Subject: Desktop robot arm kit, 300 a year

We are a small filament print shop. Hobby dealers and school suppliers sell our kits, and they keep asking for a robot arm. We want a 3D-printed desktop arm with four hobby servos and a gripper, sold in pieces and built by pupils with hand tools and no soldering. We expect to make 300 a year.

It should lift 20 g and reach at least 180 mm from the axis it turns on. It should cover at least 150 degrees of the desk and pick a 20 mm block off the surface. The gripper should stay level within 5 degrees wherever the arm goes, so that a block isn't tipped out. Pupils will block the arm with their hands, so a stalled servo must not break any part of it.

The arm screws to the boards that schools already have. These have three holes for 3 mm screws, evenly spaced on an 84 mm circle, with heads up to 6 mm across. Its foot must stay inside a 120 mm circle. The whole arm should weigh under 200 g, to keep postage down.

Schools have their own 5 V, 3 A supplies and controllers with three-way servo plugs at 2.54 mm pitch, so we supply neither. The arm is used indoors, for about an hour at a time.

Dealers will pay about 35 euros, so filament and bought items together should stay under 18 euros. We have no money for moulds, and one person does all the bench work and packing.

The designer's answer:

**What four small servos can hold**

The supply sets the servo. Four servos on 3 A leave 0.75 A each. A 9 g plastic-geared micro servo draws 0.7 A at stall, so four draw 2.8 A. It gives 0.176 N m at stall, and I allow half of that, 0.088 N m, for holding. Standard-size servos weigh about 40 g each. Four of them would take 160 g of the 200 g and cost more.

The obvious layout puts a servo at each joint. Keeping the gripper level then needs a fifth servo at the wrist, and five draw 3.5 A. The shoulder also fails. At 180 mm reach the load needs 20 g × 0.18 m, the claw about 27 g × 0.15 m and the wrist servo 9 g × 0.125 m. Together that is 0.086 N m before any link is counted.

So I put both arm servos on the shoulder line, facing each other. The right one turns the main arm. The left one turns a 35 mm crank, and a push rod copies the crank's angle to the forearm's 35 mm tail. Two more parallelograms keep the claw level. A rear rod runs from a fixed post to a rocker on the elbow, and an upper rod runs from the rocker to a boss above the wrist. When the main arm swings, forearm and claw keep their angles, so the shoulder feels their weight as if it hung at the elbow. About 75 g × 9.81 × 0.08 m × cos 20° is 0.055 N m. The elbow servo needs about 52 g × 9.81 × 0.08 m = 0.041 N m. Both are inside 0.088. The link masses are estimates, to be weighed.

Main arm and forearm are 80 mm between pivots. With the main arm at 20° and the forearm 5° below level, the pads stand 211 mm from the turning axis.

**Keeping the claw level on plain screws**

There are ten M3 pivot screws. Ball bearings would mean about twenty of them in an 18 euro kit, so the screws run in drilled holes: 3.2 mm in the link that turns, 3 mm in the link that carries the screw. Each locknut is run up and then backed off a quarter turn.

That play would let the claw droop. But the weight always pulls on the rods, so I drill them at 79.7 mm. With 0.15 mm taken up at each eye on a 2.9 mm thread, they span 80 mm. The post arm is 40 mm at 147° and the boss arm 18.5 mm at 55°, which keeps both levelling linkages at least 27° from dead centre. I estimate 3 to 4° of tilt at worst, with the arm right back.

**When a hand blocks it**

The hardest straight-down push comes with the forearm 65° below level: 0.176 / (0.08 × cos 65°) = 5.2 N. With the arm's weight I take 6 N at the fingertips, 61 mm ahead of the wrist. The upper rod then carries 6 × 61 / (18.5 × sin 120°) = 23 N. Pushing outwards near full stretch is harder on it: the two servos then make 0.176 / (0.08 × sin 12.5°) = 10 N. With the forearm 12° up, that force passes up to 49 mm from the wrist, and the rod carries 10 × 49 / (18.5 × sin 43°) = 39 N. The push rod's worst is at full reach, where it lies 25° from the crank's line: 0.176 / (0.035 × sin 25°) = 12 N.

Two side servos facing each other leave no way for a driver to reach their horn screws. A 4 mm steel pin on the shoulder line solves this and also takes the side load off the servo bushes. It is pressed into a central rib, and the main arm's forked foot and the crank turn on it. The rib stops the main arm after 0.3 mm, so its horn can't slide off the spline. The pin's end stops the crank's horn after 0.2 mm.

**Turning on a greased rim**

A thrust bearing would cost money again. Instead the first servo hangs in a drum, and its horn carries a 70 mm disc. With the horn's centre screw tight, the disc stands 0.3 mm above the drum's greased rim. The arm's weight leans it about 0.5° until its front edge runs on the rim. A ring inside the rim enters a groove with 0.2 mm of play and takes the side loads. At full reach about 3 N bears on the rim. At a friction of 0.2 and 35 mm radius that costs 0.02 N m. A straight-down push tilts the disc with up to 5.2 N × 0.13 m = 0.7 N m, and 0.7 / 0.035 = 20 N plus the push itself, about 25 N, then pulls on the servo's shaft, which is to be tested.

The drum stands on a 4 mm flange with three lobes, which reach 49.5 mm around the board's holes.

**A claw that closes on the middle**

One moving jaw would drag the block sideways, so both fingers move, geared together. A nine-tooth pinion drives an eleven-tooth gear under the left finger, and toothed roots make the right finger mirror it. Module 2 gives teeth 3 mm thick, which print cleanly. At stall the left finger gets 0.176 × 11/9 = 0.215 N m. Shared between two pads 42.5 mm out, that is 2.5 N each. The pads meet a 20 mm block at up to 16°, so the foam needs a friction above 0.29. A heel on the right finger stops the opening at 70°.

**Seventeen prints a kit**

At 300 kits and with no moulds, everything shaped is printed in PLA, which suits a classroom. The links lie so that their layers follow the load: main arm on its back, forearm on its side, rods flat. Rods, gears, fingers, crank, clamps and claw support are solid. Pivots are drilled after printing, and both rod eyes in one jig, so the three rods match. The pads are laser-cut from self-adhesive foam.

Bought parts are the servos with their horns, screws, nuts, two washers, the pin, an extension lead and tape for the leads. Two holes are opened in each arm horn, and the claw's horn is clipped to 10 mm, both at the bench.

**Leads, building and repair**

The base lead leaves through a 9 × 5.5 mm way, which passes its 7.8 × 2.6 mm plug. The claw's lead goes through the top window of the main arm and ends behind the shoulder. At full reach, with the base turned 90°, I estimate that its plug hangs 45 mm from the turning axis and 70 mm above the desk. A controller 100 mm behind the axis is then √(100² + 45² + 70²) = 130 mm away, so the kit has a 200 mm extension lead, which the builder plugs in.

The builder works upwards: base servo, turntable, bracket, main arm, pin, crank, side servos, forearm, rocker, and last the claw, built aside. A side servo comes out sideways once its clamp is off. The base servo is the slow one: the bracket covers the turntable's centre screw, and main arm and crank cover the bracket's screws, so the shoulder has to come apart first.

**Check against the request**

- Load of 20 g: met by calculation, 0.055 N m needed at the shoulder and 0.041 at the elbow against 0.088.
- Reach of 180 mm: met, 211 mm.
- Sweep of 150°: met, 180°.
- A 20 mm block off the desk: met for position, the grip to be tested. With the main arm at 28° and the forearm at −53°, the pads cover 7 to 17 mm above the desk, 175 mm out. The pinion's screw head hangs 4.8 mm below the pads, so thin things can't be picked up. I accept that to keep the gearing under the deck.
- Level within 5°: to be tested.
- Stalled servo: to be tested. The highest stress I find is about 27 MPa, in the claw support when one finger takes the whole push, against roughly 50 MPa for PLA along its layers, but little more than half that across them. Unless its layers follow that stress, the section must be thickened. A blocked servo also makes 5 V × 0.7 A = 3.5 W of heat. How long its motor and plastic gears stand that has to be measured, and the schools given a time limit.
- Board holes: met for the 84 mm circle, but not surely for 6 mm heads. They reach in to 42 − 3 = 39 mm, exactly where the drum's foot ends, so the drum must be cut back there. Foot: met, 99 mm circle.
- Under 200 g: 173 g by estimate, 3 g of it the extension lead, to be weighed.
- An hour at a time: to be tested, for the warmth of the servos.
- Supply and plugs: the plugs fit. With all four servos stalled, 2.8 A leaves only 7% of the 3 A, so the stall current must be measured at 5 V. Three plugs reach the controller on their own leads, of which the side servos need 200 of 250 mm, and the claw's on its extension lead, which needs 130 of its 200 mm.
- Hand tools, no soldering: to be tried with a first builder.
- 18 euros: not costed, and the extension lead has to be counted in it. Micro servos, their own horns and plain screw pivots serve it, but prices for 300 kits must settle it before release.
- One person at the bench: not shown. 300 kits are 5,100 prints, and drilling, horns and packing have to be timed.

Some points stay open. The controller must keep main arm and forearm between 25 and 140° apart, or the forearm meets its fork. The stall forces above rest on that, so the schools must confirm that their controllers can do it, or the arm needs fixed stops. Loose on a desk, the arm tips at full reach with its load, so the instructions must have it screwed down first. There is no brake or stop button: the supply's switch cuts all drives, and only gear friction then holds the arm. If the loaded arm sinks, it needs a spring.

design.py (build123d, millimetres) builds the pieces and their assembly, and ends with product, the parts list, where each made piece names the folder of its shop programs. Its other words: bodies: what moves as one, the first standing still; joins: how the copies of a body hold; joints: a tree, each at 0 in the pose drawn; stops: copies that meet at the end of a range; loops: pins that close a linkage; couples: gears, screws, belts and cables; cables: drawn only; order: each copy with the way it comes from, and how far; show: about six seconds of the product at work; stands: false if it is held, hung or bolted down; mounted: what a wall, door or bench holds; in_place: wound, tied or threaded where it sits; yearly: how many are made in a year; spec: the ratings, loads, sizes and flows of such a product; drives: what moves each axis; tools: tool points with their payload. Part 1 of 2:

FILE: design.py
"""Four-servo printed desktop arm: turntable, parallel linkage with a level wrist, geared claw.

x is forward, y the robot's left, z up. Side outlines are drawn as (x, z) and extruded along y.
"""
import math

from build123d import *


# Linkage
LINK = 80  # main arm, forearm and rods, between their screws
CRANK = 35  # crank and forearm tail
POST, POST_ANGLE = 40, 147  # shoulder to post, and the rocker's rear arm
LEVER, LEVER_ANGLE = 18.5, 55  # wrist to upper boss, and the rocker's front arm
SHOULDER_X, SHOULDER_Z = 1.5, 61
ARM_Y = -2  # middle plane of rib, main arm, forearm and claw

BASE_ANGLE = -10
ARM_ANGLE = 100
FOREARM_ANGLE = -15
JAW_ANGLE = 65

# Travel, in degrees from forward
BASE_SWING = 90  # each way
ARM_LIMITS = (20, 120)  # the pads come within 5.5 mm of the desk from 156 to 189 mm out
FOREARM_LIMITS = (-65, 12)
FOLD_LIMITS = (25, 140)  # main arm less forearm, which the controller keeps to; past either the forearm meets the bottom of the fork
PICK_ARM, PICK_FOREARM = 28, -53  # the pads stand beside a small piece on the desk
JAW_STOP = 70  # the right finger's heel lands on the left one's hub, with all teeth still in mesh
JAW_OVERTRAVEL = 3.4  # past shut: play in teeth and pivots takes up to 1.6 of it, and the rest presses the pads together

# Fits
PLAY = 0.3  # between printed faces that move on each other
SEAT_PLAY = 0.2  # where a piece is located, or bears on a thrust face
TIGHT = 0.05  # where a nut is pressed into a print
PIVOT_HOLE = 3.2  # in the link that turns on an M3 screw
SEAT_HOLE = 3  # in the link that carries the screw, 0.1 over its rolled thread
HEAD_SEAT_D = 6.2  # for an M3 pan head
M3_CLEAR, M25_CLEAR, M2_CLEAR = 3.4, 2.9, 2.4
EAR_PILOT = 1.6  # for 2 mm tapping screws
EDGE, WINDOW_EDGE = 0.6, 0.4  # edge breaks of the prints
LEAD_IN = 0.3
LAYER = 0.2

# Micro servo, SG90 size; z = 0 is the underside of its ears
SERVO_STALL, SERVO_SPEED = 0.176, 600  # N m and degrees a second: 1.8 kgf cm and 0.1 s for 60 degrees, at 4.8 V
SERVO_L, SERVO_W = 22.8, 12.2
SERVO_UP, SERVO_DOWN = 6.8, 15.9
SERVO_MID = -5.3  # middle of the case, from the output
SERVO_BEVEL, SERVO_CORNER = 2.2, 3.6  # the bottom cover is bevelled between its corner posts
SERVO_SEAMS = (4, -11.5)
EAR_SPAN, EAR_T, EAR_PITCH, EAR_HOLE, EAR_SLIT = 32.3, 2.5, 27.8, 2, 1
COLLAR_D, COLLAR_TOP = 11.6, 10.8
GEAR_COVER_D, GEAR_COVER_X = 5.6, -6.6
BUSH_D, BUSH_DEPTH = 5, 2
SPLINE_D, SPLINE_ROOT, SPLINE_TEETH, SPLINE_TOP = 4.8, 4.3, 21, 13.8
SPLINE_THREAD, SPLINE_THREAD_DEPTH = 2, 4.5  # M2 for the centre screw
CASE_POST_X, CASE_POST_Y = 9.6, 4.3
CASE_SCREWS = [(SERVO_MID + way * CASE_POST_X, -way * CASE_POST_Y) for way in (-1, 1)]
CASE_SCREW_D, CASE_SCREW_L, CASE_SCREW_HEAD, CASE_SCREW_SEAT = 1.2, 18, 2.4, 1
WINDOW_L, WINDOW_W = SERVO_L + 0.5, SERVO_W + 0.5  # standard cut-out for the 9 g servo
HORN_HUB_D, HORN_BOTTOM, HORN_TOP, HORN_T = 7.2, 11.3, 15, 1.6
HORN_REACH, HORN_ROOT_R, HORN_TIP_R = 17, 2.8, 1.8
HORN_HOLES, HORN_HOLE_D = (7, 9, 11, 13, 15), 1
HORN_PLAY, HORN_GRIP = 0.15, 0.04  # round it in its pocket, and tight on the spline
HORN_SCREW_D, HORN_SCREW_L, HORN_SCREW_HOLE = 1.6, 5, 1.7  # two tapping screws hold each horn down in its link
HORN_PILOT, HORN_PILOT_DEPTH = 1.2, 4.5
SINGLE_HORN_SCREWS, DOUBLE_HORN_SCREWS = (7, 11), (13,)  # the holes of each arm that take them

# Leads
WIRE_D = 1.2
WIRE_FINISHES = ("#5a2a1a plastic", "#e03018 plastic", "#f59a23 plastic")  # ground, supply, signal
LEAD_NOTCH = (2.4, 4.2, 3.6)
PLUG_L, PLUG_W, PLUG_T, PLUG_PITCH = 14, 7.8, 2.6, 2.54  # three-way servo plug for 2.54 mm headers
PLUG_ENTRY, PLUG_ENTRY_DEPTH, PLUG_PIN = 1.6, 3, 0.9
HEADER_PIN, HEADER_PIN_L = PLUG_PIN + 0.02, 6  # on the extension lead, drawn as wide as the contacts that grip them
TAPE_L, TAPE_BORE, TAPE_T = 12, 4.4, 0.4

# Base and turntable
FLANGE_T = 4
LOBES, LOBE_R, LOBE_AT, WAIST_R, WAIST_AT = 3, 25, 24.5, 75, 35.2
DESK_HOLE, DESK_HOLE_AT = 4, 42  # for the user's 3 mm screws, heads to 6 across
DRUM_R, DRUM_FOOT_R, DRUM_FLARE_R, WAIST_BLEND = 35, 39, 100, 8
DRUM_WALL, DRUM_FLOOR = 2.4, 1.6
SEAT_L, SEAT_PILOT_DEPTH = 6, 7
CABLE_WAY_W, CABLE_WAY_H, CABLE_WAY_R = 9, 5.5, 1.5
DISC_Z, DISC_T = 28, 4
RIM_Z = DISC_Z - PLAY  # the arm's weight leans the disc on the drum's greased rim; the tight centre screw doesn't clamp it there
DISC_TOP = DISC_Z + DISC_T
SPIGOT_R, SPIGOT_T, SPIGOT_H = DRUM_R - DRUM_WALL, 1.6, 1.6  # a ring inside the rim runs in a groove under the disc, and takes the side loads
HORN_POCKET_DEPTH = HORN_T + SEAT_PLAY
BASE_SERVO_Z = DISC_TOP - HORN_POCKET_DEPTH + HORN_T - HORN_TOP
LIP_L, LIP_W, LIP_FOOT, LIP_H = 31, 3.2, 4.6, 3.6
FLOOR_SCREW_Y = 14
FLOOR_SCREWS = [(SHOULDER_X, side * FLOOR_SCREW_Y) for side in (-1, 1)]  # their nuts are pressed into the disc from below
M3_NUT_AF, M3_NUT_T, LOCKNUT_T, WASHER_T = 5.5, 2.4, 4, 0.5
M25_NUT_AF, M25_NUT_T = 5, 2

# Shoulder bracket and clamps
BRACKET_L, BRACKET_H, BRACKET_R, FLOOR_T = 38, 41.4, 7, 4
CHEEK_IN, CHEEK_OUT, CHEEK_CORNER, CHEEK_FILLET = 21, 25, 9.5, 1.5
AXIS_H = SHOULDER_Z - DISC_TOP
RIB_W, RIB_FOOT, RIB_R, RIB_BLEND = 9, 15, 6, 2.5
POST_R = 5
POST_NECK, POST_NECK_R = 7, 4  # front edge of the post, below its pivot
POST_HEEL, POST_HEEL_R = 11, 8  # rear edge
POST_ROOT, POST_SADDLE, POST_SADDLE_R = 11, 35, 3  # heights at which it leaves the cheek
SCREW_RELIEF_D, SCREW_RELIEF_H = 5, 2
CLAMP_W, CLAMP_H, CLAMP_T, CLAMP_R = 28.5, 32.5, 3, 7.5
CLAMP_SCREW_X, CLAMP_NUT_SINK = 11, 1.6
CLAMP_EDGE = 1  # a bevel for the round edge, which lies on the printer's bed
PEG_D, PEG_REACH, PEG_HOLE_DEPTH = EAR_HOLE - SEAT_PLAY, 1.8, 2.4  # two pegs on each clamp pass the servo's ear holes and enter the cheek: they locate it and take its torque
CLAMP_Y = CHEEK_OUT + EAR_T
HORN_Y = CLAMP_Y - HORN_TOP  # floor of the horn pockets
PIN_D, PIN_L, PIN_SEAT, PIN_HOLE = 4, 24, 3.98, 4.1  # pressed into the rib, running in main arm and crank
PIN_END = HORN_Y - SEAT_PLAY  # it fills the crank's bore and keeps that horn on its spline, as the rib keeps the main arm's

# Main arm
FOOT_R, HEAD_R = 8.4, 5
ARM_TAPER = math.degrees(math.asin((FOOT_R - HEAD_R) / LINK))
FOREARM_W = 9.4
PRONG_T = 3.4
FORK = FOREARM_W / 2 + PLAY
ARM_LEFT, ARM_RIGHT = ARM_Y + FORK + PRONG_T, ARM_Y - FORK - PRONG_T
FOOT_LEFT, FOOT_RIGHT, HEAD_RIGHT = 8.1, -16.4, -18.5
LEFT_STEP, RIGHT_STEP, HEAD_STEP = (5, 11), (20, 31), (58, 69)  # where the flanks swing in and out
ARM_BLEND = 8
RIB_SLOT_TOP, FORK_BOTTOM, ROCKER_SLOT_BOTTOM = 9, 62, (65, 71)
ARM_WINDOWS, ARM_WINDOW_W, ARM_WINDOW_R = ((33, 44), (47, 58.5)), 9.4, 1.3
LOW_WINDOW, LOW_WINDOW_RIGHT, LOW_WINDOW_KNEE = (12.5, 30), -9.5, 24

# Rods, crank, forearm, rocker
EYE_R, ROD_T = 5.3, 5
ROD_W, ROD_BEVEL, ROD_NECK, ROD_NECK_R = 6, 1.6, 16, 1.2
ROD_TAKE_UP = 0.15  # the arm's weight keeps each rod taut, so its eyes stand in by their play on the thread, and the claw hangs level
ROD_EYES = [(ROD_TAKE_UP, 0), (LINK - ROD_TAKE_UP, 0)]
HUB_R, WRIST_R, ROCKER_EYE_R = 6.5, 4.6, 5
TAIL_UNDER, TAIL_BLEND, TAIL_SPAN = -2.3, 4, (-26.5, -10)  # the hollow under tail and crank
RECESS_DEPTH, RECESS_FILLET = 3.5, 1.2
TAIL_SINK = 3.4  # the tail's screw head lies below the flank, which the rocker's screw passes
BEAM_RECESS = ((11.5, 0, 4.3), (70, 0, 2.4))
TAIL_RECESS = ((-26, 1.8, 1.9), (-9.5, 2.1, 2.2))
CRANK_IN, CRANK_OUT, CRANK_NUT_Y, NUT_SEAT_R = FOOT_LEFT + PLAY, 16, 14.4, 5
CRANK_HORN_LEAN = 9  # the horn lies in the middle of the shank
CRANK_RECESS = ((-26, 1.6, 2.2), (-11, 1.6, 3))
PUSH_ROD_Y = ARM_Y + FORK
REAR_ROD_Y = -CHEEK_IN + PLAY
ROCKER_T = 4.6
ROCKER_OUT = REAR_ROD_Y + ROD_T + PLAY
ROCKER_IN = ROCKER_OUT + ROCKER_T
ROCKER_EYE_OUT, ROCKER_EYE_IN = -11, -3.6
UPPER_ROD_Y = ROCKER_EYE_IN + PLAY
ROCKER_ARCH = (-30, -8.5, 23.3)  # centre and radius of the hollow under the rear arm
ROCKER_STEP, ROCKER_STEP_TILT, ROCKER_RAMP = (1.6, 10.5), 23, 4.5  # the outer face steps in along this line
ROCKER_RIB = ((-28, ROCKER_IN), (0, ARM_Y - FORK), (16, -5))  # the inner face thickens toward the front eye
ROCKER_RIB_EDGE = ((-28, 22), (-10, 19.5), (-1, 14.5), (4, 7.5), (7.5, -1))
ROCKER_CLEAR_Z = 9.8  # below this the rib keeps out of the forearm's plane

# Claw, from the wrist pivot
DECK_W, DECK_TOP, DECK_T = 24, -17, 4.4
DECK_BOTTOM = DECK_TOP - DECK_T
DECK_REAR, DECK_NOSE, NOSE_CHAMFER, NOSE_NOTCH = 9.5, 45.5, 7, 5
FORK_REAR, FORK_FRONT, FORK_HEEL, FORK_FLOOR, FORK_CHAMFER, FORK_BLEND = -5, 5.5, -13.5, -7.5, 2.5, 6
GUSSET_W = 18  # under the neck, behind the seats for the servo's ear and the finger screws
BOSS_R = 5
PINION_X = 29.7
MODULE, PRESSURE_ANGLE, ADDENDUM, DEDENDUM, BACKLASH = 2, 25, 0.9, 1.15, 0.2
ROOT_FILLET = 0.5
PINION_TEETH, GEAR_TEETH, FINGER_TEETH = 9, 11, 9
FINGER_Y = MODULE * FINGER_TEETH / 2
GEAR_CENTRES = MODULE * (PINION_TEETH + GEAR_TEETH) / 2
FINGER_X = PINION_X - math.sqrt(GEAR_CENTRES**2 - FINGER_Y**2)
FINGER_HUB_R = MODULE * (FINGER_TEETH / 2 - DEDENDUM)
FINGER_T, FINGER_BOSS_H, FINGER_BOSS_R = 3.8, 0.4, 5.5
FINGER_Z = DECK_BOTTOM - SEAT_PLAY - FINGER_BOSS_H - FINGER_T
FINGER_L, FINGER_BACK, FINGER_BELLY, FINGER_RAKE = 49, 3.7, -3, 3.5
FINGER_KNEE, FINGER_KNEE_R, FINGER_CROOK, FINGER_CROOK_R = 36, 12, 36, 5
LEFT_TOOTH, SECTOR_TEETH = 187, 4  # first tooth of the left finger, jaws shut
HEEL_KNEE, HEEL_R, HEEL_LANDS = (-7.8, 4, 2.2), 1.6, 224  # knee and tip of the stop, and the angle at which it lands on the left hub
PAD_L, PAD_H, PAD_T, PAD_R, PAD_DROP = 13, 10, 3, 0.5, 1.5
JAW_FACE = PAD_T - FINGER_Y
JAW_L, JAW_T, JAW_H, JAW_TIP, JAW_NOSE = 12, 2.6, 7.8, 1, 2
GEAR_T, GEAR_BOSS_H, GEAR_KEY_H = 3.6, 0.8, 3.8
GEAR_KEY_AT, GEAR_KEY_R = (1, 1), 7
GEAR_PINS = ((4.8, 0), (-4.4, -0.6))
GEAR_PIN_D, GEAR_PIN_H, GEAR_PIN_HOLE = 2.6, 2, 2.5  # six-sided: their corners crush as they are pressed into the left finger
NUT_WELL_D, NUT_WELL_DEPTH = 10, 3.2  # the locknut lies in the gear, off the desk, with room for its socket
GEAR_TOOTH, GEAR_SECTOR_TEETH = -184, 7  # first tooth of the driven gear, jaws shut
GEAR_Z = FINGER_Z - GEAR_BOSS_H - GEAR_T
PINION_TOOTH, PINION_SECTOR_TEETH = 40, 7
PINION_DROP, PINION_FLOOR = 1.2, 1  # its teeth pass so far under the fingers; floor under its horn
STUB_HORN_R = 5  # the claw servo's horn is clipped to fit inside the pinion
PINION_Z = DECK_TOP + EAR_T - HORN_TOP - PINION_FLOOR
PINION_T = FINGER_Z - PINION_DROP - PINION_Z

ALONG_Y = (0, 1, 0)
ON_FLOOR = (Align.CENTER, Align.CENTER, Align.MIN)


def polar(radius, angle):
    return radius * math.cos(math.radians(angle)), radius * math.sin(math.radians(angle))


def flank(y):
    """The plane of a side outline, at y."""
    return Plane.XZ.offset(-y)


def belt(*circles):
    """The face inside a belt laid anticlockwise round circles (x, y, r); r < 0 is a hollow, r = 0 a corner."""
    normals = []
    for (x0, y0, r0), (x1, y1, r1) in zip(circles, circles[1:] + circles[:1]):
        lean = math.acos(max(-1, min(1, (r0 - r1) / math.hypot(x1 - x0, y1 - y0))))
        normals.append(math.degrees(math.atan2(y1 - y0, x1 - x0) - lean))
    edges = []
    for k, (x, y, r) in enumerate(circles):
        enter, leave = normals[k - 1], normals[k]
        sweep = (leave - enter) % 360 if r > 0 else -((enter - leave) % 360)
        arc = [Vector(x, y) + Vector(polar(r, enter + sweep * share)) for share in (0, 0.5, 1)]
        x1, y1, r1 = circles[(k + 1) % len(circles)]
        ahead = Vector(x1, y1) + Vector(polar(r1, leave))
        if r:
            edges.append(Edge.make_three_point_arc(*arc))
        edges.append(Edge.make_line(arc[2], ahead))
    return Face(Wire(edges))


def rounded(*corners):
    """The face of a polygon of corners (x, y, r), anticlockwise."""
    face = Face(Wire.make_polygon([corner[:2] for corner in corners]))
    for x, y, r in corners:
        if r:
            face = face.fillet_2d(r, [face.vertices().sort_by_distance((x, y, 0))[0]])
    return face


def rims(part, axis):
    """The outer edges of a part's two end faces along an axis."""
    ends = part.faces().filter_by(axis).group_by(axis)
    return [edge for face in ends[0] + ends[-1] for edge in face.outer_wire().edges()]


def mouths(part, *diameters):
    """The edges of a part's round holes of these sizes, for their lead-in."""
    return [edge for edge in part.edges().filter_by(GeomType.CIRCLE) if edge.is_closed and round(2 * edge.radius, 2) in diameters]


def pocket_rims(part, axis, end):
    """The edges of the pockets and windows in a part's first (0) or last (-1) face along an axis, for their lead-in."""
    return [edge for face in part.faces().filter_by(axis).group_by(axis)[end] for wire in face.inner_wires() for edge in wire.edges()]


def window_rim(part, axis, level):
    """The edges of a servo's window at a level along an axis, for their lead-in."""
    edges = part.edges().filter_by(GeomType.LINE).filter_by_position(axis, level - 0.01, level + 0.01)
    return [edge for edge in edges if any(math.isclose(edge.length, side) for side in (WINDOW_L, WINDOW_W))]


def cross_holes(diameter, *places):
    """The sketch of holes along y at places (x, z)."""
    with BuildSketch(Plane.XZ) as holes:
        with Locations(*places):
            Circle(diameter / 2)
    return holes.sketch


def nut_trap(flats):
    """The face of a pocket that a nut is pressed into."""
    with BuildSketch() as trap:
        RegularPolygon((flats - TIGHT) / 2, 6, major_radius=False, rotation=30)
    return trap.sketch


def trap_rims(part, flats, axis, level):
    """The edges of such pockets at a level along an axis, for their lead-in."""
    edges = part.edges().filter_by(GeomType.LINE).filter_by_position(axis, level - 0.01, level + 0.01)
    return [edge for edge in edges if math.isclose(edge.length, (flats - TIGHT) / math.sqrt(3), abs_tol=1e-4)]


def gear_outline(teeth, first, count):
    """Root circle of an involute gear with count of its teeth, anticlockwise from the angle first."""
    pitch = MODULE * teeth / 2
    base, root, tip = pitch * math.cos(math.radians(PRESSURE_ANGLE)), pitch - DEDENDUM * MODULE, pitch + ADDENDUM * MODULE

    def roll(radius):
        angle = math.acos(base / radius)
        return math.tan(angle) - angle

    at_base = (math.pi * MODULE - BACKLASH) / 4 / pitch + roll(pitch)
    radii = [base + (tip - base) * k / 5 for k in range(6)]
    upper = [polar(r, math.degrees(at_base - roll(r))) for r in radii]
    lower = [(x, -y) for x, y in upper]
    with BuildSketch() as tooth:
        with BuildLine():
            Polyline(upper[0], (root / 2, upper[0][1]), (root / 2, lower[0][1]), lower[0])
            Spline(lower)
            ThreePointArc(lower[-1], (tip, 0), upper[-1])
            Spline(upper)
        make_face()
    with BuildSketch() as gear:
        with Locations(Rot(0, 0, first)):
            Circle(root)
        with PolarLocations(0, count, first, 360 * count / teeth):
            add(tooth.sketch)
        fillet([corner for corner in gear.vertices() if math.hypot(corner.X, corner.Y) < root + 0.01], ROOT_FILLET)
    return gear.sketch


def spline_outline(grip=0):
    """The 21-tooth output spline of a micro servo; with grip, the socket that is pressed on it."""
    corners = [polar(((SPLINE_D, SPLINE_ROOT)[k % 2] - grip) / 2, 180 * k / SPLINE_TEETH) for k in range(2 * SPLINE_TEETH)]
    return Face(Wire.make_polygon(corners))


def horn_outline(angles, play=0):
    """Hub and arms of a servo horn; with play, its pocket."""
    with BuildSketch() as outline:
        Circle(HORN_HUB_D / 2 + play)
        for angle in angles:
            add(belt((0, 0, HORN_ROOT_R + play), (*polar(HORN_REACH - HORN_TIP_R, angle), HORN_TIP_R + play)))
    return outline.sketch


def tail_circles():
    """The rear end that crank and forearm share: the eye, and the hollow under the shank."""
    return (-CRANK, 0, EYE_R), *[(x, TAIL_UNDER - TAIL_BLEND, -TAIL_BLEND) for x in TAIL_SPAN]


POST_AT = polar(POST, POST_ANGLE)
LEVER_AT = polar(LEVER, LEVER_ANGLE)
EAR_HOLES = [(SERVO_MID + side * EAR_PITCH / 2, 0) for side in (-1, 1)]
PEG_HOLES = [(0, AXIS_H + x) for x, _ in EAR_HOLES]
DISC_PILOTS = [(way * r, 0) for way in (-1, 1) for r in DOUBLE_HORN_SCREWS]
ARM_PILOTS = [polar(r, 90 + ARM_TAPER) for r in SINGLE_HORN_SCREWS]
CRANK_PILOTS = [polar(r, 180 - CRANK_HORN_LEAN) for r in SINGLE_HORN_SCREWS]


# Printed pieces


def make_base():
    lobe_and_waist = ((LOBE_AT, LOBE_R), (WAIST_AT + WAIST_R, -WAIST_R)) * LOBES
    outline = belt(*[(*polar(at, 180 * k / LOBES), r) for k, (at, r) in enumerate(lobe_and_waist)])
    seats = [(-x, y) for x, y in EAR_HOLES]
    with BuildPart() as base:
        extrude(outline, FLANGE_T)
        chamfer(rims(base.part, Axis.Z), EDGE)
        with BuildPart() as drum:
            with BuildSketch(Plane.XZ):
                with BuildLine():
                    Polyline((DRUM_R, RIM_Z), (0, RIM_Z), (0, FLANGE_T - 2 * EDGE), (DRUM_FOOT_R, FLANGE_T - 2 * EDGE), (DRUM_FOOT_R, FLANGE_T))
                    RadiusArc((DRUM_FOOT_R, FLANGE_T), (DRUM_R, RIM_Z), DRUM_FLARE_R)
                make_face()
            revolve(axis=Axis.Z)
            extrude(outline, RIM_Z, mode=Mode.INTERSECT)  # the waists cut into the flare, and blend with it
            fillet([edge for edge in drum.edges().filter_by(GeomType.BSPLINE) if edge.center().Z > FLANGE_T], WAIST_BLEND)
        with Locations((0, 0, RIM_Z)):
            Cylinder(SPIGOT_R, SPIGOT_H, align=ON_FLOOR)
        chamfer(base.edges().group_by(Axis.Z)[-1], LEAD_IN)
        with BuildSketch(Plane.XZ):  # the wall leans in under the spigot
            Polygon((0, DRUM_FLOOR), (SPIGOT_R, DRUM_FLOOR), (SPIGOT_R, RIM_Z - 3 * SPIGOT_T), (SPIGOT_R - SPIGOT_T, RIM_Z - SPIGOT_T),
                    (SPIGOT_R - SPIGOT_T, DISC_TOP), (0, DISC_TOP), align=None)
        revolve(axis=Axis.Z, mode=Mode.SUBTRACT)
        with BuildSketch():  # seats for the servo's ears
            with Locations((-SERVO_MID, 0)):
                RectangleRounded(WINDOW_L + 2 * SEAT_L, WINDOW_W + 2 * DRUM_FLOOR, DRUM_FLOOR)
        extrude(amount=BASE_SERVO_Z)
        with BuildSketch():
            with Locations((-SERVO_MID, 0)):
                Rectangle(WINDOW_L, WINDOW_W)
        extrude(amount=BASE_SERVO_Z, mode=Mode.SUBTRACT)
        chamfer(window_rim(base.part, Axis.Z, BASE_SERVO_Z), LEAD_IN)
        with Locations(*[(x, y, BASE_SERVO_Z) for x, y in seats]):
            Hole(EAR_PILOT / 2, SEAT_PILOT_DEPTH)
        with BuildSketch(Plane.YZ):  # way for the lead and its plug
            add(rounded((-CABLE_WAY_W / 2, -1, 0), (CABLE_WAY_W / 2, -1, 0), (CABLE_WAY_W / 2, CABLE_WAY_H, CABLE_WAY_R), (-CABLE_WAY_W / 2, CABLE_WAY_H, CABLE_WAY_R)))
        extrude(amount=-DRUM_FOOT_R, mode=Mode.SUBTRACT)
        with Locations((0, 0, FLANGE_T)):
            with PolarLocations(DESK_HOLE_AT, LOBES):
                Hole(DESK_HOLE / 2)
        chamfer(mouths(base.part, DESK_HOLE), LEAD_IN)
    return base.part


def make_turntable():
    lip = BRACKET_L / 2 + SEAT_PLAY
    with BuildPart() as disc:
        Cylinder(DRUM_R, DISC_T, align=ON_FLOOR)
        chamfer(disc.edges().filter_by(GeomType.CIRCLE), LEAD_IN)
        with BuildSketch(Plane.XZ) as lips:  # they locate the bracket
            add(rounded((lip, DISC_T, 0), (lip + LIP_FOOT, DISC_T, 0), (lip + LIP_W, DISC_T + LIP_H / 2, 2), (lip + LIP_W, DISC_T + LIP_H, 1), (lip, DISC_T + LIP_H, EDGE)))
            mirror(about=Plane.YZ)
        extrude(lips.sketch.moved(Pos(SHOULDER_X, 0)), LIP_L / 2, both=True)
        extrude(Plane.XY.offset(DISC_T) * horn_outline((0, 180), HORN_PLAY), -HORN_POCKET_DEPTH, mode=Mode.SUBTRACT)
        chamfer(disc.edges(Select.LAST).group_by(Axis.Z)[-1], LEAD_IN)
        Hole(HORN_HUB_D / 2 + HORN_PLAY)
        with Locations(*DISC_PILOTS):
            Hole(HORN_PILOT / 2)
        with BuildSketch():  # groove for the drum's spigot
            Circle(SPIGOT_R + SEAT_PLAY)
            Circle(SPIGOT_R - SPIGOT_T - 2 * SEAT_PLAY, mode=Mode.SUBTRACT)
        extrude(amount=SPIGOT_H + 2 * SEAT_PLAY, mode=Mode.SUBTRACT)
        with BuildSketch():
            with Locations(*FLOOR_SCREWS):
                add(nut_trap(M3_NUT_AF))
        extrude(amount=M3_NUT_T, mode=Mode.SUBTRACT)
        chamfer([edge for edge in pocket_rims(disc.part, Axis.Z, 0) if edge not in mouths(disc.part, HORN_PILOT)], LEAD_IN)
        with Locations(*[(x, y, M3_NUT_T) for x, y in FLOOR_SCREWS]):  # a slot, then a square: each layer over the pocket is a straight bridge
            Box(M3_NUT_AF - TIGHT, M3_CLEAR, LAYER, align=ON_FLOOR, mode=Mode.SUBTRACT)
            Box(M3_CLEAR, M3_CLEAR, 2 * LAYER, align=ON_FLOOR, mode=Mode.SUBTRACT)
        with Locations(*FLOOR_SCREWS):
            Hole(M3_CLEAR / 2)
        chamfer([edge for edge in mouths(disc.part, M3_CLEAR) if edge.center().Z > M3_NUT_T + 1], LEAD_IN)
    return disc.part


def make_shoulder_bracket():
    half, servo_z = BRACKET_L / 2, AXIS_H + SERVO_MID
    post_x, post_z = POST_AT[0], AXIS_H + POST_AT[1]
    clamp_screws = [(side * CLAMP_SCREW_X, servo_z) for side in (-1, 1)]
    with BuildPart() as bracket:
        with BuildSketch():
            RectangleRounded(BRACKET_L, 2 * CHEEK_OUT, BRACKET_R)
        extrude(amount=BRACKET_H)
        with BuildSketch(Plane.XZ) as corners:
            with Locations((0, BRACKET_H / 2)):
                Rectangle(BRACKET_L + 1, BRACKET_H)
            chamfer(corners.vertices().group_by(Axis.Y)[-1], CHEEK_CORNER)
        extrude(amount=CHEEK_OUT + 1, both=True, mode=Mode.INTERSECT)
        crown = bracket.edges().filter_by_position(Axis.Z, AXIS_H, BRACKET_H + 1)
        chamfer([edge for edge in crown if abs(edge.center().Y) > CHEEK_IN / 2], EDGE)
        with BuildSketch(Plane.XZ):  # the floor's front and rear edges
            with Locations((-half, FLOOR_T), (half, FLOOR_T)):
                RegularPolygon(2 * EDGE, 4)
        extrude(amount=CHEEK_IN - CHEEK_FILLET, both=True, mode=Mode.SUBTRACT)
        with BuildSketch(Plane.YZ):
            with Locations((0, FLOOR_T + BRACKET_H / 2)):
                RectangleRounded(2 * CHEEK_IN, BRACKET_H, CHEEK_FILLET)
        extrude(amount=BRACKET_L, both=True, mode=Mode.SUBTRACT)
        chamfer(bracket.edges(Select.NEW).filter_by_position(Axis.Z, FLOOR_T + CHEEK_FILLET, BRACKET_H + 1), LEAD_IN)
        with BuildPart() as post:  # fixed pivot of the rear levelling rod
            with BuildSketch(flank(-CHEEK_OUT)):
                add(rounded((-half + BRACKET_R, POST_ROOT - BRACKET_R, 0), (-half + BRACKET_R, POST_SADDLE, 0), (-half + 2, POST_SADDLE, POST_SADDLE_R), (post_x + POST_R, post_z - POST_NECK, POST_NECK_R),
                            (post_x + POST_R, post_z, 0), (post_x - POST_R, post_z, 0), (post_x - POST_R, post_z - POST_HEEL, POST_HEEL_R)))
                with Locations((post_x, post_z)):
                    Circle(POST_R)
            extrude(amount=CHEEK_OUT - CHEEK_IN, dir=ALONG_Y)
            chamfer([edge for edge in rims(post.part, Axis.Y) if edge.center().X < -half + BRACKET_R - 1], EDGE)
        with BuildPart() as rib:
            with BuildSketch(flank(ARM_Y)):
                add(belt((-RIB_FOOT, FLOOR_T, 0), (RIB_FOOT, FLOOR_T, 0), (0, AXIS_H, RIB_R)))
            extrude(amount=RIB_W / 2, both=True)
            chamfer([edge for edge in rims(rib.part, Axis.Y) if edge.center().Z > FLOOR_T + 1], EDGE)
        rib_foot = bracket.edges().filter_by_position(Axis.Z, FLOOR_T - 0.01, FLOOR_T + 0.01).filter_by_position(Axis.Y, ARM_Y - RIB_W, ARM_Y + RIB_W)
        fillet([edge for edge in rib_foot if edge.length < 2 * RIB_FOOT], RIB_BLEND)
        extrude(cross_holes(PIN_SEAT, (0, AXIS_H)), CHEEK_IN, both=True, mode=Mode.SUBTRACT)
        extrude(cross_holes(SEAT_HOLE, (post_x, post_z)), CHEEK_OUT, both=True, mode=Mode.SUBTRACT)
        for side in (-1, 1):
            with BuildSketch(flank(side * CHEEK_IN)):
                with Locations((0, servo_z)):
                    Rectangle(WINDOW_W, WINDOW_L)
                with Locations(*clamp_screws):
                    Circle(M25_CLEAR / 2)
            extrude(amount=CHEEK_OUT - CHEEK_IN, dir=(0, side, 0), mode=Mode.SUBTRACT)
            with BuildSketch(flank(side * CHEEK_IN)):
                with Locations(*clamp_screws):
                    add(nut_trap(M25_NUT_AF))
            extrude(amount=CLAMP_NUT_SINK, dir=(0, side, 0), mode=Mode.SUBTRACT)
            with BuildSketch(flank(side * CHEEK_OUT)):
                with Locations(*PEG_HOLES):
                    Circle(EAR_HOLE / 2)
            extrude(amount=PEG_HOLE_DEPTH, dir=(0, -side, 0), mode=Mode.SUBTRACT)
            chamfer(window_rim(bracket.part, Axis.Y, side * CHEEK_OUT) + trap_rims(bracket.part, M25_NUT_AF, Axis.Y, side * CHEEK_IN), LEAD_IN)
        with Locations((0, -FLOOR_SCREW_Y, FLOOR_T), (0, FLOOR_SCREW_Y, FLOOR_T)):
            Hole(M3_CLEAR / 2, FLOOR_T)
        with Locations((-SHOULDER_X, 0)):  # room for the horn's three screws
            with Locations((0, 0), *DISC_PILOTS):
                Cylinder(SCREW_RELIEF_D / 2, SCREW_RELIEF_H, align=ON_FLOOR, mode=Mode.SUBTRACT)
        chamfer(mouths(bracket.part, PIN_SEAT, SEAT_HOLE, M3_CLEAR), LEAD_IN)
    return bracket.part


def make_servo_clamp():
    with BuildPart() as clamp:
        with BuildSketch():
            RectangleRounded(CLAMP_W, CLAMP_H, CLAMP_R)
        extrude(amount=CLAMP_T)
        chamfer(clamp.edges().group_by(Axis.Z)[-1], CLAMP_EDGE)
        with BuildSketch():
            Rectangle(WINDOW_W, WINDOW_L)
        extrude(amount=CLAMP_T, mode=Mode.SUBTRACT)
        chamfer(window_rim(clamp.part, Axis.Z, 0), LEAD_IN)
        with GridLocations(2 * CLAMP_SCREW_X, 0, 2, 1):
            Hole(M25_CLEAR / 2)
        with GridLocations(0, EAR_PITCH, 1, 2):
            Cylinder(PEG_D / 2, EAR_T + PEG_REACH, align=(Align.CENTER, Align.CENTER, Align.MAX))
        chamfer(clamp.edges().group_by(Axis.Z)[0], LEAD_IN)
    return clamp.part


def make_main_arm():
    """It leans back by its taper, so that its back, which lies on the printer's bed, is square to x."""
    lean = Rot(0, -ARM_TAPER, 0)
    side, front = Plane(lean * Plane.XZ.location), Plane(lean * Plane.YZ.location)
    low, high = -FOOT_R - 1, LINK + HEAD_R + 1
    slot_in, slot_out = ROCKER_IN + PLAY, ROCKER_OUT - PLAY
    window_left, window_right = ARM_Y + ARM_WINDOW_W / 2, ARM_Y - ARM_WINDOW_W / 2
    rib_slot = RIB_W / 2 + PLAY
    with BuildPart() as arm:
        with BuildSketch(side):
            add(belt((0, 0, FOOT_R), (0, LINK, HEAD_R)))
        extrude(amount=CHEEK_IN, both=True)
        with BuildSketch(front):
            add(rounded((FOOT_LEFT, low, 0), (FOOT_LEFT, LEFT_STEP[0], ARM_BLEND), (ARM_LEFT, LEFT_STEP[1], ARM_BLEND), (ARM_LEFT, high, 0),
                        (HEAD_RIGHT, high, 0), (HEAD_RIGHT, HEAD_STEP[1], ARM_BLEND), (ARM_RIGHT, HEAD_STEP[0], ARM_BLEND),
                        (ARM_RIGHT, RIGHT_STEP[1], ARM_BLEND), (FOOT_RIGHT, RIGHT_STEP[0], ARM_BLEND), (FOOT_RIGHT, low, 0)))
        extrude(amount=FOOT_R + 1, both=True, mode=Mode.INTERSECT)
        chamfer([edge for edge in arm.edges() if edge.bounding_box().size.Y < (ARM_LEFT - ARM_RIGHT) / 2], EDGE)
        with BuildSketch(front):
            add(rounded((ARM_Y - rib_slot, low, 0), (ARM_Y + rib_slot, low, 0), (ARM_Y + rib_slot, RIB_SLOT_TOP, 1), (ARM_Y - rib_slot, RIB_SLOT_TOP, 1)))
            add(rounded((ARM_Y - FORK, FORK_BOTTOM, 2), (ARM_Y + FORK, FORK_BOTTOM, 2), (ARM_Y + FORK, high, 0), (ARM_Y - FORK, high, 0)))
            add(rounded((slot_out, ROCKER_SLOT_BOTTOM[1], 2), (slot_in, ROCKER_SLOT_BOTTOM[0], 1), (slot_in, high, 0), (slot_out, high, 0)))
            add(rounded((LOW_WINDOW_RIGHT, LOW_WINDOW[0], ARM_WINDOW_R), (window_left, LOW_WINDOW[0], ARM_WINDOW_R), (window_left, LOW_WINDOW[1], ARM_WINDOW_R),
                        (window_right, LOW_WINDOW[1], ARM_WINDOW_R), (LOW_WINDOW_RIGHT, LOW_WINDOW_KNEE, ARM_WINDOW_R)))
            for bottom, top in ARM_WINDOWS:
                with Locations((ARM_Y, (bottom + top) / 2)):
                    RectangleRounded(ARM_WINDOW_W, top - bottom, ARM_WINDOW_R)
        extrude(amount=FOOT_R + 1, both=True, mode=Mode.SUBTRACT)
        chamfer(arm.edges(Select.NEW), WINDOW_EDGE)
        extrude(flank(-HORN_Y) * horn_outline((90 + ARM_TAPER,), HORN_PLAY), HORN_TOP, mode=Mode.SUBTRACT)
        extrude(cross_holes(HORN_PILOT, *ARM_PILOTS).moved(Pos(0, -HORN_Y)), HORN_PILOT_DEPTH, dir=ALONG_Y, mode=Mode.SUBTRACT)
        extrude(cross_holes(PIN_HOLE, (0, 0)), CHEEK_IN, both=True, mode=Mode.SUBTRACT)
        extrude(cross_holes(SEAT_HOLE, polar(LINK, 90 + ARM_TAPER)), CHEEK_IN, both=True, mode=Mode.SUBTRACT)
        chamfer(mouths(arm.part, PIN_HOLE, SEAT_HOLE) + pocket_rims(arm.part, Axis.Y, 0), LEAD_IN)
    return arm.part


def make_crank():
    with BuildPart() as crank:
        with BuildSketch(flank(CRANK_IN)):
            add(belt((0, 0, HUB_R), *tail_circles()))
        extrude(amount=CRANK_OUT - CRANK_IN, dir=ALONG_Y)
        chamfer(rims(crank.part, Axis.Y), LEAD_IN)
        extrude(flank(HORN_Y) * horn_outline((180 - CRANK_HORN_LEAN,), HORN_PLAY), HORN_TOP, dir=ALONG_Y, mode=Mode.SUBTRACT)
        extrude(flank(HORN_Y + HORN_T) * belt(*CRANK_RECESS), HORN_TOP, dir=ALONG_Y, mode=Mode.SUBTRACT)
        chamfer(pocket_rims(crank.part, Axis.Y, -1), LEAD_IN)
        with Locations((NUT_SEAT_R - CRANK, CRANK_NUT_Y, 0)):  # step for the locknut
            Box(CRANK, CRANK, CRANK, align=(Align.MAX, Align.MIN, Align.CENTER), mode=Mode.SUBTRACT)
        extrude(cross_holes(PIN_HOLE, (0, 0)), CRANK_OUT, both=True, mode=Mode.SUBTRACT)
        extrude(cross_holes(SEAT_HOLE, (-CRANK, 0)), CRANK_OUT, both=True, mode=Mode.SUBTRACT)
        extrude(cross_holes(HORN_PILOT, *CRANK_PILOTS), HORN_Y, dir=ALONG_Y, mode=Mode.SUBTRACT)
        chamfer(mouths(crank.part, PIN_HOLE, SEAT_HOLE), LEAD_IN)
    return crank.part


def make_rod():
    with BuildPart() as rod:
        with BuildSketch(Plane.XZ):
            add(belt((*ROD_EYES[0], EYE_R), (ROD_NECK, 0, ROD_NECK_R)))
            add(belt((*ROD_EYES[1], EYE_R), (LINK - ROD_NECK, 0, ROD_NECK_R)))
        extrude(amount=ROD_T, dir=ALONG_Y)
        chamfer(rims(rod.part, Axis.Y), EDGE)
        with BuildSketch(Plane.YZ) as shank:
            with Locations((ROD_T / 2, 0)):
                Rectangle(ROD_T, ROD_W)
            chamfer(shank.vertices(), ROD_BEVEL)
        extrude(amount=LINK)
        extrude(cross_holes(PIVOT_HOLE, *ROD_EYES), ROD_T, dir=ALONG_Y, mode=Mode.SUBTRACT)
        chamfer(mouths(rod.part, PIVOT_HOLE), LEAD_IN)
    return rod.part


def make_forearm():
    with BuildPart() as forearm:
        with BuildSketch(Plane.XZ):
            add(belt((0, 0, HUB_R), *tail_circles()))
            add(belt((0, 0, HUB_R), (LINK, 0, WRIST_R)))
        extrude(amount=FOREARM_W / 2, both=True)
        chamfer(rims(forearm.part, Axis.Y), EDGE)
        for side in (-1, 1):
            with BuildSketch(flank(side * FOREARM_W / 2)):
                add(belt(*BEAM_RECESS))
                add(belt(*TAIL_RECESS))
            extrude(amount=RECESS_DEPTH, dir=(0, -side, 0), mode=Mode.SUBTRACT)
            floor = side * (FOREARM_W / 2 - RECESS_DEPTH)
            fillet(forearm.edges().filter_by_position(Axis.Y, floor - 0.01, floor + 0.01), RECESS_FILLET)
        extrude(cross_holes(HEAD_SEAT_D, (-CRANK, 0)).moved(Pos(0, -FOREARM_W / 2)), TAIL_SINK, dir=ALONG_Y, mode=Mode.SUBTRACT)
        chamfer(pocket_rims(forearm.part, Axis.Y, 0) + pocket_rims(forearm.part, Axis.Y, -1), LEAD_IN)
        extrude(cross_holes(PIVOT_HOLE, (0, 0), (LINK, 0)), FOREARM_W, both=True, mode=Mode.SUBTRACT)
        extrude(cross_holes(SEAT_HOLE, (-CRANK, 0)), FOREARM_W, both=True, mode=Mode.SUBTRACT)
        chamfer(mouths(forearm.part, PIVOT_HOLE, SEAT_HOLE), LEAD_IN)
    return forearm.part


def make_rocker():
    arch_x, arch_z, arch_r = ROCKER_ARCH
    outline = belt((0, 0, HUB_R), (*LEVER_AT, ROCKER_EYE_R), (*POST_AT, ROCKER_EYE_R), (arch_x, arch_z, -arch_r))
    step = Plane((ROCKER_STEP[0], 0, ROCKER_STEP[1])).rotated((0, -ROCKER_STEP_TILT, 0))
    with BuildPart() as rocker:
        extrude(flank(ROCKER_OUT) * outline, ROCKER_IN - ROCKER_OUT, dir=ALONG_Y)
        chamfer(rocker.edges().group_by(Axis.Y)[0], EDGE)
        with BuildPart():  # stiffening rib on the inner face
            with BuildSketch():
                Polygon(*ROCKER_RIB, (ROCKER_RIB[-1][0], ROCKER_IN), align=None)
            extrude(amount=POST, dir=(0, 0, 1))
            extrude(flank(ROCKER_OUT) * outline, -ROCKER_OUT, dir=ALONG_Y, mode=Mode.INTERSECT)
            with BuildSketch(Plane.XZ):
                with BuildLine():
                    Spline(ROCKER_RIB_EDGE)
                    Polyline(ROCKER_RIB_EDGE[-1], (ROCKER_RIB_EDGE[0][0], ROCKER_RIB_EDGE[-1][1]), ROCKER_RIB_EDGE[0])
                make_face()
            extrude(amount=-ROCKER_OUT, dir=(0, -1, 0), mode=Mode.SUBTRACT)
            with Locations((0, ARM_Y - FORK, ROCKER_CLEAR_Z)):
                Box(POST, FOREARM_W, POST, align=(Align.CENTER, Align.MIN, Align.MAX), mode=Mode.SUBTRACT)
        with BuildSketch(flank(ROCKER_IN)):
            with Locations(LEVER_AT):
                Circle(ROCKER_EYE_R)
        extrude(amount=ROCKER_EYE_IN - ROCKER_IN, dir=ALONG_Y)
        with BuildSketch(step):
            Polygon((0, ROCKER_OUT), (LEVER, ROCKER_OUT), (LEVER, ROCKER_EYE_OUT), (ROCKER_RAMP, ROCKER_EYE_OUT), align=None)
        extrude(amount=POST, both=True, mode=Mode.SUBTRACT)
        extrude(cross_holes(PIVOT_HOLE, (0, 0)), -ROCKER_OUT, both=True, mode=Mode.SUBTRACT)
        extrude(cross_holes(SEAT_HOLE, LEVER_AT, POST_AT), -ROCKER_OUT, both=True, mode=Mode.SUBTRACT)
        chamfer(mouths(rocker.part, PIVOT_HOLE, SEAT_HOLE), LEAD_IN)
    return rocker.part


def make_claw_support():
    half, servo_x = DECK_W / 2, PINION_X + SERVO_MID
    boss_end = UPPER_ROD_Y - ARM_Y - PLAY
    with BuildPart() as support:
        with BuildSketch(Plane.XZ):
            add(rounded((FORK_REAR, 0, 0), (FORK_REAR, FORK_HEEL + FORK_CHAMFER, 0), (FORK_REAR + FORK_CHAMFER, FORK_HEEL, 0), (FORK_FRONT - 1, FORK_HEEL, 0),
                        (DECK_REAR, DECK_BOTTOM, 0), (DECK_NOSE, DECK_BOTTOM, 0), (DECK_NOSE, DECK_TOP, 0), (DECK_REAR + 1, DECK_TOP, 2),
                        (FORK_FRONT, FORK_HEEL + 3, FORK_BLEND), (-FORK_REAR, 0, 0)))
            Circle(-FORK_REAR)
        extrude(amount=half, both=True)
        with BuildSketch(flank(-half)):  # the right cheek rises to the boss
            add(belt((0, 0, -FORK_REAR), (*LEVER_AT, BOSS_R)))
        extrude(amount=half - FORK, dir=ALONG_Y)
        with BuildSketch(flank(-half)):
            with Locations(LEVER_AT):
                Circle(BOSS_R)
        extrude(amount=half + boss_end, dir=ALONG_Y)
        with BuildSketch(Plane.XY.offset(DECK_BOTTOM)):  # nose with its notch
            Polygon((DECK_NOSE - NOSE_CHAMFER, half), (DECK_NOSE, half - NOSE_CHAMFER), (DECK_NOSE - NOSE_NOTCH, 0), (DECK_NOSE, NOSE_CHAMFER - half),
                    (DECK_NOSE - NOSE_CHAMFER, -half), (DECK_NOSE + 1, -half), (DECK_NOSE + 1, half), align=None)
        extrude(amount=DECK_T, dir=(0, 0, 1), mode=Mode.SUBTRACT)
        nose = [edge for edge in support.edges().filter_by(Plane.XY) if edge.center().X > DECK_NOSE - NOSE_CHAMFER]
        chamfer(rims(support.part, Axis.Y) + nose, LEAD_IN)
        with BuildSketch(Plane.XZ):  # gusset, at 45 degrees from the fork's heel to the deck's underside
            heel = FORK_REAR + FORK_CHAMFER
            Polygon((heel, FORK_HEEL), (heel + FORK_HEEL - DECK_BOTTOM, DECK_BOTTOM), (DECK_REAR, DECK_BOTTOM), (FORK_FRONT, FORK_HEEL), align=None)
        extrude(amount=GUSSET_W / 2, both=True)
        with BuildSketch(Plane.XY.offset(FORK_FLOOR)):
            Rectangle(LINK, 2 * FORK)
        extrude(amount=-FORK_FLOOR - FORK_REAR + 1, mode=Mode.SUBTRACT)
        with BuildSketch(Plane.XY.offset(DECK_TOP)):  # flat seats for the servo's ears and the finger screws
            with Locations((servo_x, 0)):
                RectangleRounded(EAR_SPAN + 2 * PLAY, WINDOW_W, 1)
            with Locations((FINGER_X, -FINGER_Y), (FINGER_X, FINGER_Y)):
                Circle(HEAD_SEAT_D / 2)
        extrude(amount=FORK_FLOOR - DECK_TOP, mode=Mode.SUBTRACT)
        with BuildSketch(Plane.XY.offset(DECK_BOTTOM)):
            with Locations((servo_x, 0)):
                Rectangle(WINDOW_L, WINDOW_W)
            with Locations((FINGER_X, -FINGER_Y), (FINGER_X, FINGER_Y)):
                Circle(SEAT_HOLE / 2)
            with Locations(*[(PINION_X + x, y) for x, y in EAR_HOLES]):
                Circle(EAR_PILOT / 2)
        extrude(amount=DECK_T, mode=Mode.SUBTRACT)
        extrude(cross_holes(SEAT_HOLE, (0, 0), LEVER_AT), half, both=True, mode=Mode.SUBTRACT)
        chamfer(mouths(support.part, SEAT_HOLE) + window_rim(support.part, Axis.Z, DECK_TOP), LEAD_IN)
    return support.part


def finger_back(x):
    """The outer flank of the left finger, which the driven gear's key bears on."""
    return FINGER_BACK + x * math.tan(math.radians(FINGER_RAKE))


def past_finger_back():
    """The room round the pivot that lies outside that flank."""
    return rounded(*[(x, finger_back(x), 0) for x in (-FINGER_Y, FINGER_Y)], (FINGER_Y, FINGER_Y, 0), (-FINGER_Y, FINGER_Y, 0))


def heel_outline():
    """The stop on the right finger, drawn like the left finger with the jaws shut: at JAW_STOP its tip touches the other hub."""
    x, y = polar(FINGER_HUB_R + HEEL_R, HEEL_LANDS)
    tip = Vector(x, -2 * FINGER_Y - y).rotate(Axis.Z, -JAW_STOP)
    with BuildSketch() as heel:
        add(belt((0, 0, -FINGER_BELLY), HEEL_KNEE))
        add(belt(HEEL_KNEE, (tip.X, tip.Y, HEEL_R)))
    return heel.sketch

def finger(first_tooth, heel=False, pins=()):
    """A finger as the left one lies with the jaws shut, its pivot at the origin."""
    rise = finger_back(FINGER_CROOK) - FINGER_BACK
    jaw_root = FINGER_L - JAW_L
    with BuildPart() as part:
        with BuildSketch():
            add(gear_outline(FINGER_TEETH, first_tooth, SECTOR_TEETH))
            add(past_finger_back(), mode=Mode.SUBTRACT)
            add(rounded((0, FINGER_BELLY, 0), (FINGER_CROOK, FINGER_BELLY + rise, FINGER_CROOK_R), (jaw_root, JAW_FACE, 0), (FINGER_L, JAW_FACE, 0), (FINGER_L, JAW_FACE + JAW_TIP, 0),
                        (FINGER_KNEE, finger_back(FINGER_KNEE), FINGER_KNEE_R), (0, FINGER_BACK, 0)))
            if heel:
                add(heel_outline())
        extrude(amount=FINGER_T)
        with BuildSketch(Plane.XY.offset(FINGER_T)):  # thrust face under the deck
            Circle(FINGER_BOSS_R)
            add(past_finger_back(), mode=Mode.SUBTRACT)
        extrude(amount=FINGER_BOSS_H)
        with BuildSketch():  # jaw
            Polygon((jaw_root, JAW_FACE), (FINGER_L, JAW_FACE), (FINGER_L, JAW_FACE + JAW_TIP), (FINGER_L - JAW_NOSE, JAW_FACE + JAW_T), (jaw_root, JAW_FACE + JAW_T), align=None)
        extrude(amount=JAW_H)
        for place in pins:
            with Locations(place):
                Cylinder(GEAR_PIN_HOLE / 2, GEAR_PIN_H + SEAT_PLAY, align=ON_FLOOR, mode=Mode.SUBTRACT)
        Hole(PIVOT_HOLE / 2)
        chamfer(mouths(part.part, PIVOT_HOLE), LEAD_IN)
    return part.part


def make_left_finger():
    return finger(LEFT_TOOTH, pins=GEAR_PINS)


def make_right_finger():
    return mirror(finger(LEFT_TOOTH + 180 / FINGER_TEETH, heel=True), Plane.XZ)


def make_driven_gear():
    with BuildPart() as gear:
        with BuildSketch():
            add(gear_outline(GEAR_TEETH, GEAR_TOOTH, GEAR_SECTOR_TEETH))
        extrude(amount=GEAR_T)
        with Locations((0, 0, GEAR_T)):  # boss that keeps the teeth clear of the right finger
            Cylinder(FINGER_HUB_R, GEAR_BOSS_H, align=ON_FLOOR)
        with BuildSketch(Plane.XY.offset(GEAR_T + GEAR_BOSS_H)):
            with Locations(*GEAR_PINS):
                RegularPolygon(GEAR_PIN_D / 2, 6)
        extrude(amount=GEAR_PIN_H)
        chamfer(gear.edges().group_by(Axis.Z)[-1], LEAD_IN)
        with BuildSketch(Plane.XY.offset(GEAR_T)) as key:  # key along the finger's flank
            with Locations(GEAR_KEY_AT):
                Circle(GEAR_KEY_R)
            add(past_finger_back(), mode=Mode.INTERSECT)
            fillet(key.vertices(), EDGE)
        extrude(amount=GEAR_KEY_H)
        Cylinder(NUT_WELL_D / 2, NUT_WELL_DEPTH, align=ON_FLOOR, mode=Mode.SUBTRACT)
        Hole(PIVOT_HOLE / 2)
        chamfer(mouths(gear.part, PIVOT_HOLE, NUT_WELL_D), LEAD_IN)
    return gear.part


def make_pinion():
    with BuildPart() as pinion:
        with BuildSketch():
            add(gear_outline(PINION_TEETH, PINION_TOOTH, PINION_SECTOR_TEETH))
        extrude(amount=PINION_T)
        chamfer(pinion.edges().group_by(Axis.Z)[-1], LEAD_IN)
        with BuildSketch(Plane.XY.offset(PINION_FLOOR)):  # pocket for the horn, a push fit on its flanks
            add(horn_outline((0, 180)))
            Circle(STUB_HORN_R + HORN_PLAY, mode=Mode.INTERSECT)
        extrude(amount=PINION_T, mode=Mode.SUBTRACT)
        chamfer(pocket_rims(pinion.part, Axis.Z, -1), LEAD_IN)
        Hole(M2_CLEAR / 2)
    return pinion.part


def make_pad():
    with BuildPart() as pad:
        with BuildSketch():
            RectangleRounded(PAD_L, PAD_H, PAD_R)
        extrude(amount=PAD_T)
    return pad.part


# Bought pieces


def make_servo_case():
    with BuildPart() as case:
        with BuildSketch(Plane.XY.offset(-SERVO_DOWN)):
            with Locations((SERVO_MID, 0)):
                RectangleRounded(SERVO_L, SERVO_W, 0.6)
        extrude(amount=SERVO_DOWN + SERVO_UP)
        with BuildSketch(Plane.YZ.offset(SERVO_MID)):
            for side in (-1, 1):
                with Locations((side * SERVO_W / 2, -SERVO_DOWN)):
                    RegularPolygon(SERVO_BEVEL, 4)
        extrude(amount=SERVO_L / 2 - SERVO_CORNER, both=True, mode=Mode.SUBTRACT)
        for z in SERVO_SEAMS:
            with BuildSketch(Plane.XY.offset(z)):
                with Locations((SERVO_MID, 0)):
                    Rectangle(SERVO_L + 1, SERVO_W + 1)
                    RectangleRounded(SERVO_L - 0.4, SERVO_W - 0.4, 0.4, mode=Mode.SUBTRACT)
            extrude(amount=0.2, mode=Mode.SUBTRACT)
        with BuildSketch():
            with Locations((SERVO_MID, 0)):
                RectangleRounded(EAR_SPAN, SERVO_W, 1)
                with GridLocations(EAR_SPAN, 0, 2, 1):
                    Rectangle(EAR_SPAN - EAR_PITCH, EAR_SLIT, mode=Mode.SUBTRACT)
            with Locations(*EAR_HOLES):
                Circle(EAR_HOLE / 2, mode=Mode.SUBTRACT)
        extrude(amount=EAR_T)
        with BuildSketch(Plane.XY.offset(SERVO_UP)):
            Circle(COLLAR_D / 2)
            with Locations((GEAR_COVER_X, 0)):
                Circle(GEAR_COVER_D / 2)
        extrude(amount=COLLAR_TOP - SERVO_UP)
        with Locations((0, 0, COLLAR_TOP)):
            Hole(BUSH_D / 2, BUSH_DEPTH)
        with Locations((SERVO_MID + SERVO_L / 2, 0, -SERVO_DOWN)):
            Box(*LEAD_NOTCH, align=(Align.MAX, Align.CENTER, Align.MIN), mode=Mode.SUBTRACT)
        with Locations(Plane.XY.offset(-SERVO_DOWN)):
            with Locations(*CASE_SCREWS, *[(x, -y) for x, y in CASE_SCREWS]):  # two of the four seats stay empty
                Cylinder(CASE_SCREW_HEAD / 2 + 0.2, CASE_SCREW_SEAT, align=ON_FLOOR, mode=Mode.SUBTRACT)
            with Locations(*CASE_SCREWS):
                Cylinder(CASE_SCREW_D / 2, CASE_SCREW_SEAT + CASE_SCREW_L, align=ON_FLOOR, mode=Mode.SUBTRACT)
    return case.part


def make_servo_output():
    with BuildPart() as output:
        with Locations((0, 0, COLLAR_TOP - BUSH_DEPTH)):
            Cylinder(SPLINE_D / 2, HORN_BOTTOM - COLLAR_TOP + BUSH_DEPTH, align=ON_FLOOR)
        extrude(Plane.XY.offset(HORN_BOTTOM) * spline_outline(), SPLINE_TOP - HORN_BOTTOM)
        with Locations((0, 0, SPLINE_TOP)):
            Hole(SPLINE_THREAD / 2, SPLINE_THREAD_DEPTH)
    return output.part


def make_horn(angles, screws=(), reach=HORN_REACH):
    with BuildPart() as horn:
        extrude(Plane.XY.offset(HORN_TOP) * horn_outline(angles), -HORN_T)
        with Locations((0, 0, HORN_BOTTOM)):
            Cylinder(HORN_HUB_D / 2, HORN_TOP - HORN_BOTTOM, align=ON_FLOOR)
        extrude(Plane.XY.offset(HORN_BOTTOM) * spline_outline(HORN_GRIP), SPLINE_TOP - HORN_BOTTOM, mode=Mode.SUBTRACT)
        with Locations((0, 0, HORN_TOP)):
            Hole(M2_CLEAR / 2)
            for r in HORN_HOLES:
                with Locations(*[polar(r, angle) for angle in angles]):
                    Hole((HORN_SCREW_HOLE if r in screws else HORN_HOLE_D) / 2)
        if reach < HORN_REACH:
            Cylinder(reach, HORN_TOP, align=ON_FLOOR, mode=Mode.INTERSECT)
    return horn.part


def make_plug():
    """Its wires enter at the origin; it lies along +x."""
    with BuildPart() as plug:
        Box(PLUG_L, PLUG_W, PLUG_T, align=(Align.MIN, Align.CENTER, Align.CENTER))
        for k in (-1, 0, 1):
            with Locations((0, k * PLUG_PITCH, 0)):
                Box(2 * PLUG_ENTRY_DEPTH, PLUG_ENTRY, PLUG_ENTRY, mode=Mode.SUBTRACT)
            with Locations((PLUG_L, k * PLUG_PITCH, 0)):
                Box(PLUG_L, PLUG_PIN, PLUG_PIN, mode=Mode.SUBTRACT)
            with Locations((PLUG_L * 0.6, k * PLUG_PITCH, PLUG_T / 2)):
                Box(PLUG_ENTRY_DEPTH, PLUG_ENTRY, 1, mode=Mode.SUBTRACT)  # latch windows
    return plug.part


def make_extension_socket():
    """The extension lead's near end: its pins enter a plug at the origin, and its wires leave at the far end of +x."""
    with BuildPart() as socket:
        Box(PLUG_L, PLUG_W, PLUG_T, align=(Align.MIN, Align.CENTER, Align.CENTER))
        for k in (-1, 0, 1):
            with Locations((0, k * PLUG_PITCH, 0)):
                Box(2 * HEADER_PIN_L, HEADER_PIN, HEADER_PIN)
            with Locations((PLUG_L, k * PLUG_PITCH, 0)):
                Box(2 * PLUG_ENTRY_DEPTH, PLUG_ENTRY, PLUG_ENTRY, mode=Mode.SUBTRACT)
    return socket.part


def make_tape():
    with BuildPart() as tape:
        with BuildSketch(Plane.YZ):
            RectangleRounded(TAPE_BORE + 2 * TAPE_T, TAPE_BORE + 2 * TAPE_T, 1 + TAPE_T)
            RectangleRounded(TAPE_BORE, TAPE_BORE, 1, mode=Mode.SUBTRACT)
        extrude(amount=TAPE_L / 2, both=True)
    return tape.part


def make_pan_screw(d, length, head_d, head_h, point=0):
    with BuildPart() as screw:
        with BuildSketch(Plane.XZ):
            with BuildLine():
                tip = (d / 10, point) if point else (0.38 * d, 0.12 * d)
                Polyline((0, head_h), (0, -length), (tip[0], -length), (d / 2, tip[1] - length), (d / 2, 0), (head_d / 2, 0), (head_d / 2, 0.4 * head_h))
                TangentArc((head_d / 2, 0.4 * head_h), (0.28 * head_d, head_h), tangent=(0, 1))
                Line((0.28 * head_d, head_h), (0, head_h))
            make_face()
        revolve(axis=Axis.Z)
        with BuildSketch(Plane.XY.offset(head_h)):  # cross recess
            Rectangle(0.55 * head_d, 0.13 * head_d)
            Rectangle(0.13 * head_d, 0.55 * head_d)
        extrude(amount=-0.6 * head_h, mode=Mode.SUBTRACT)
    return screw.part


def make_socket_screw(length, d=3, head_d=5.5, key=2.5):
    with BuildPart() as screw:
        Cylinder(head_d / 2, d, align=ON_FLOOR)
        Cylinder(d / 2, length, align=(Align.CENTER, Align.CENTER, Align.MAX))
        ends = screw.edges().filter_by(GeomType.CIRCLE).sort_by(Axis.Z)
        chamfer([ends[0], ends[-1]], 0.1 * d)
        with BuildSketch(Plane.XY.offset(d)):
            RegularPolygon(key / 2, 6, major_radius=False)
        extrude(amount=-0.55 * d, mode=Mode.SUBTRACT)
    return screw.part


def make_button_screw(length, d=3, head_d=5.7, head_h=1.65, key=2):
    with BuildPart() as screw:
        with BuildSketch(Plane.XZ):
            with BuildLine():
                Polyline((0.2 * head_d, head_h), (0, head_h), (0, -length), (0.38 * d, -length), (d / 2, 0.12 * d - length), (d / 2, 0), (head_d / 2, 0), (head_d / 2, 0.15 * head_h))
                RadiusArc((0.2 * head_d, head_h), (head_d / 2, 0.15 * head_h), d)
            make_face()
        revolve(axis=Axis.Z)
        with BuildSketch(Plane.XY.offset(head_h)):
            RegularPolygon(key / 2, 6, major_radius=False)
        extrude(amount=-0.65 * head_h, mode=Mode.SUBTRACT)
    return screw.part


def make_nut(d, flats, height, collar=0):
    with BuildPart() as nut:
        with BuildSketch():
            RegularPolygon(flats / 2, 6, major_radius=False)
        extrude(amount=height)
        with BuildSketch(Plane.XZ):
            Polygon((0, 0), (flats / 2, 0), (0.6 * flats, 0.07 * flats), (0.6 * flats, height - 0.07 * flats), (flats / 2, height), (0, height), align=None)
        revolve(axis=Axis.Z, mode=Mode.INTERSECT)
        if collar:  # holds the nylon ring
            Cylinder(0.47 * flats, collar, align=ON_FLOOR)
            fillet(nut.edges().sort_by(Axis.Z)[-1], 0.1 * flats)
        Hole(d / 2)
    return nut.part


def make_washer(bore=3.2, outside=7):
    with BuildPart() as washer:
        Cylinder(outside / 2, WASHER_T, align=ON_FLOOR)
        Hole(bore / 2)
    return washer.part


def make_pin():
    with BuildPart() as pin:
        Cylinder(PIN_D / 2, PIN_L, align=ON_FLOOR)
        chamfer(pin.edges().filter_by(GeomType.CIRCLE), 0.1 * PIN_D)
    return pin.part


# Places


def step(place, length, angle):
    """The point so far from a place in the arm's plane, at an angle above forward."""
    x, z = polar(length, angle)
    return place + Vector(x, 0, z)
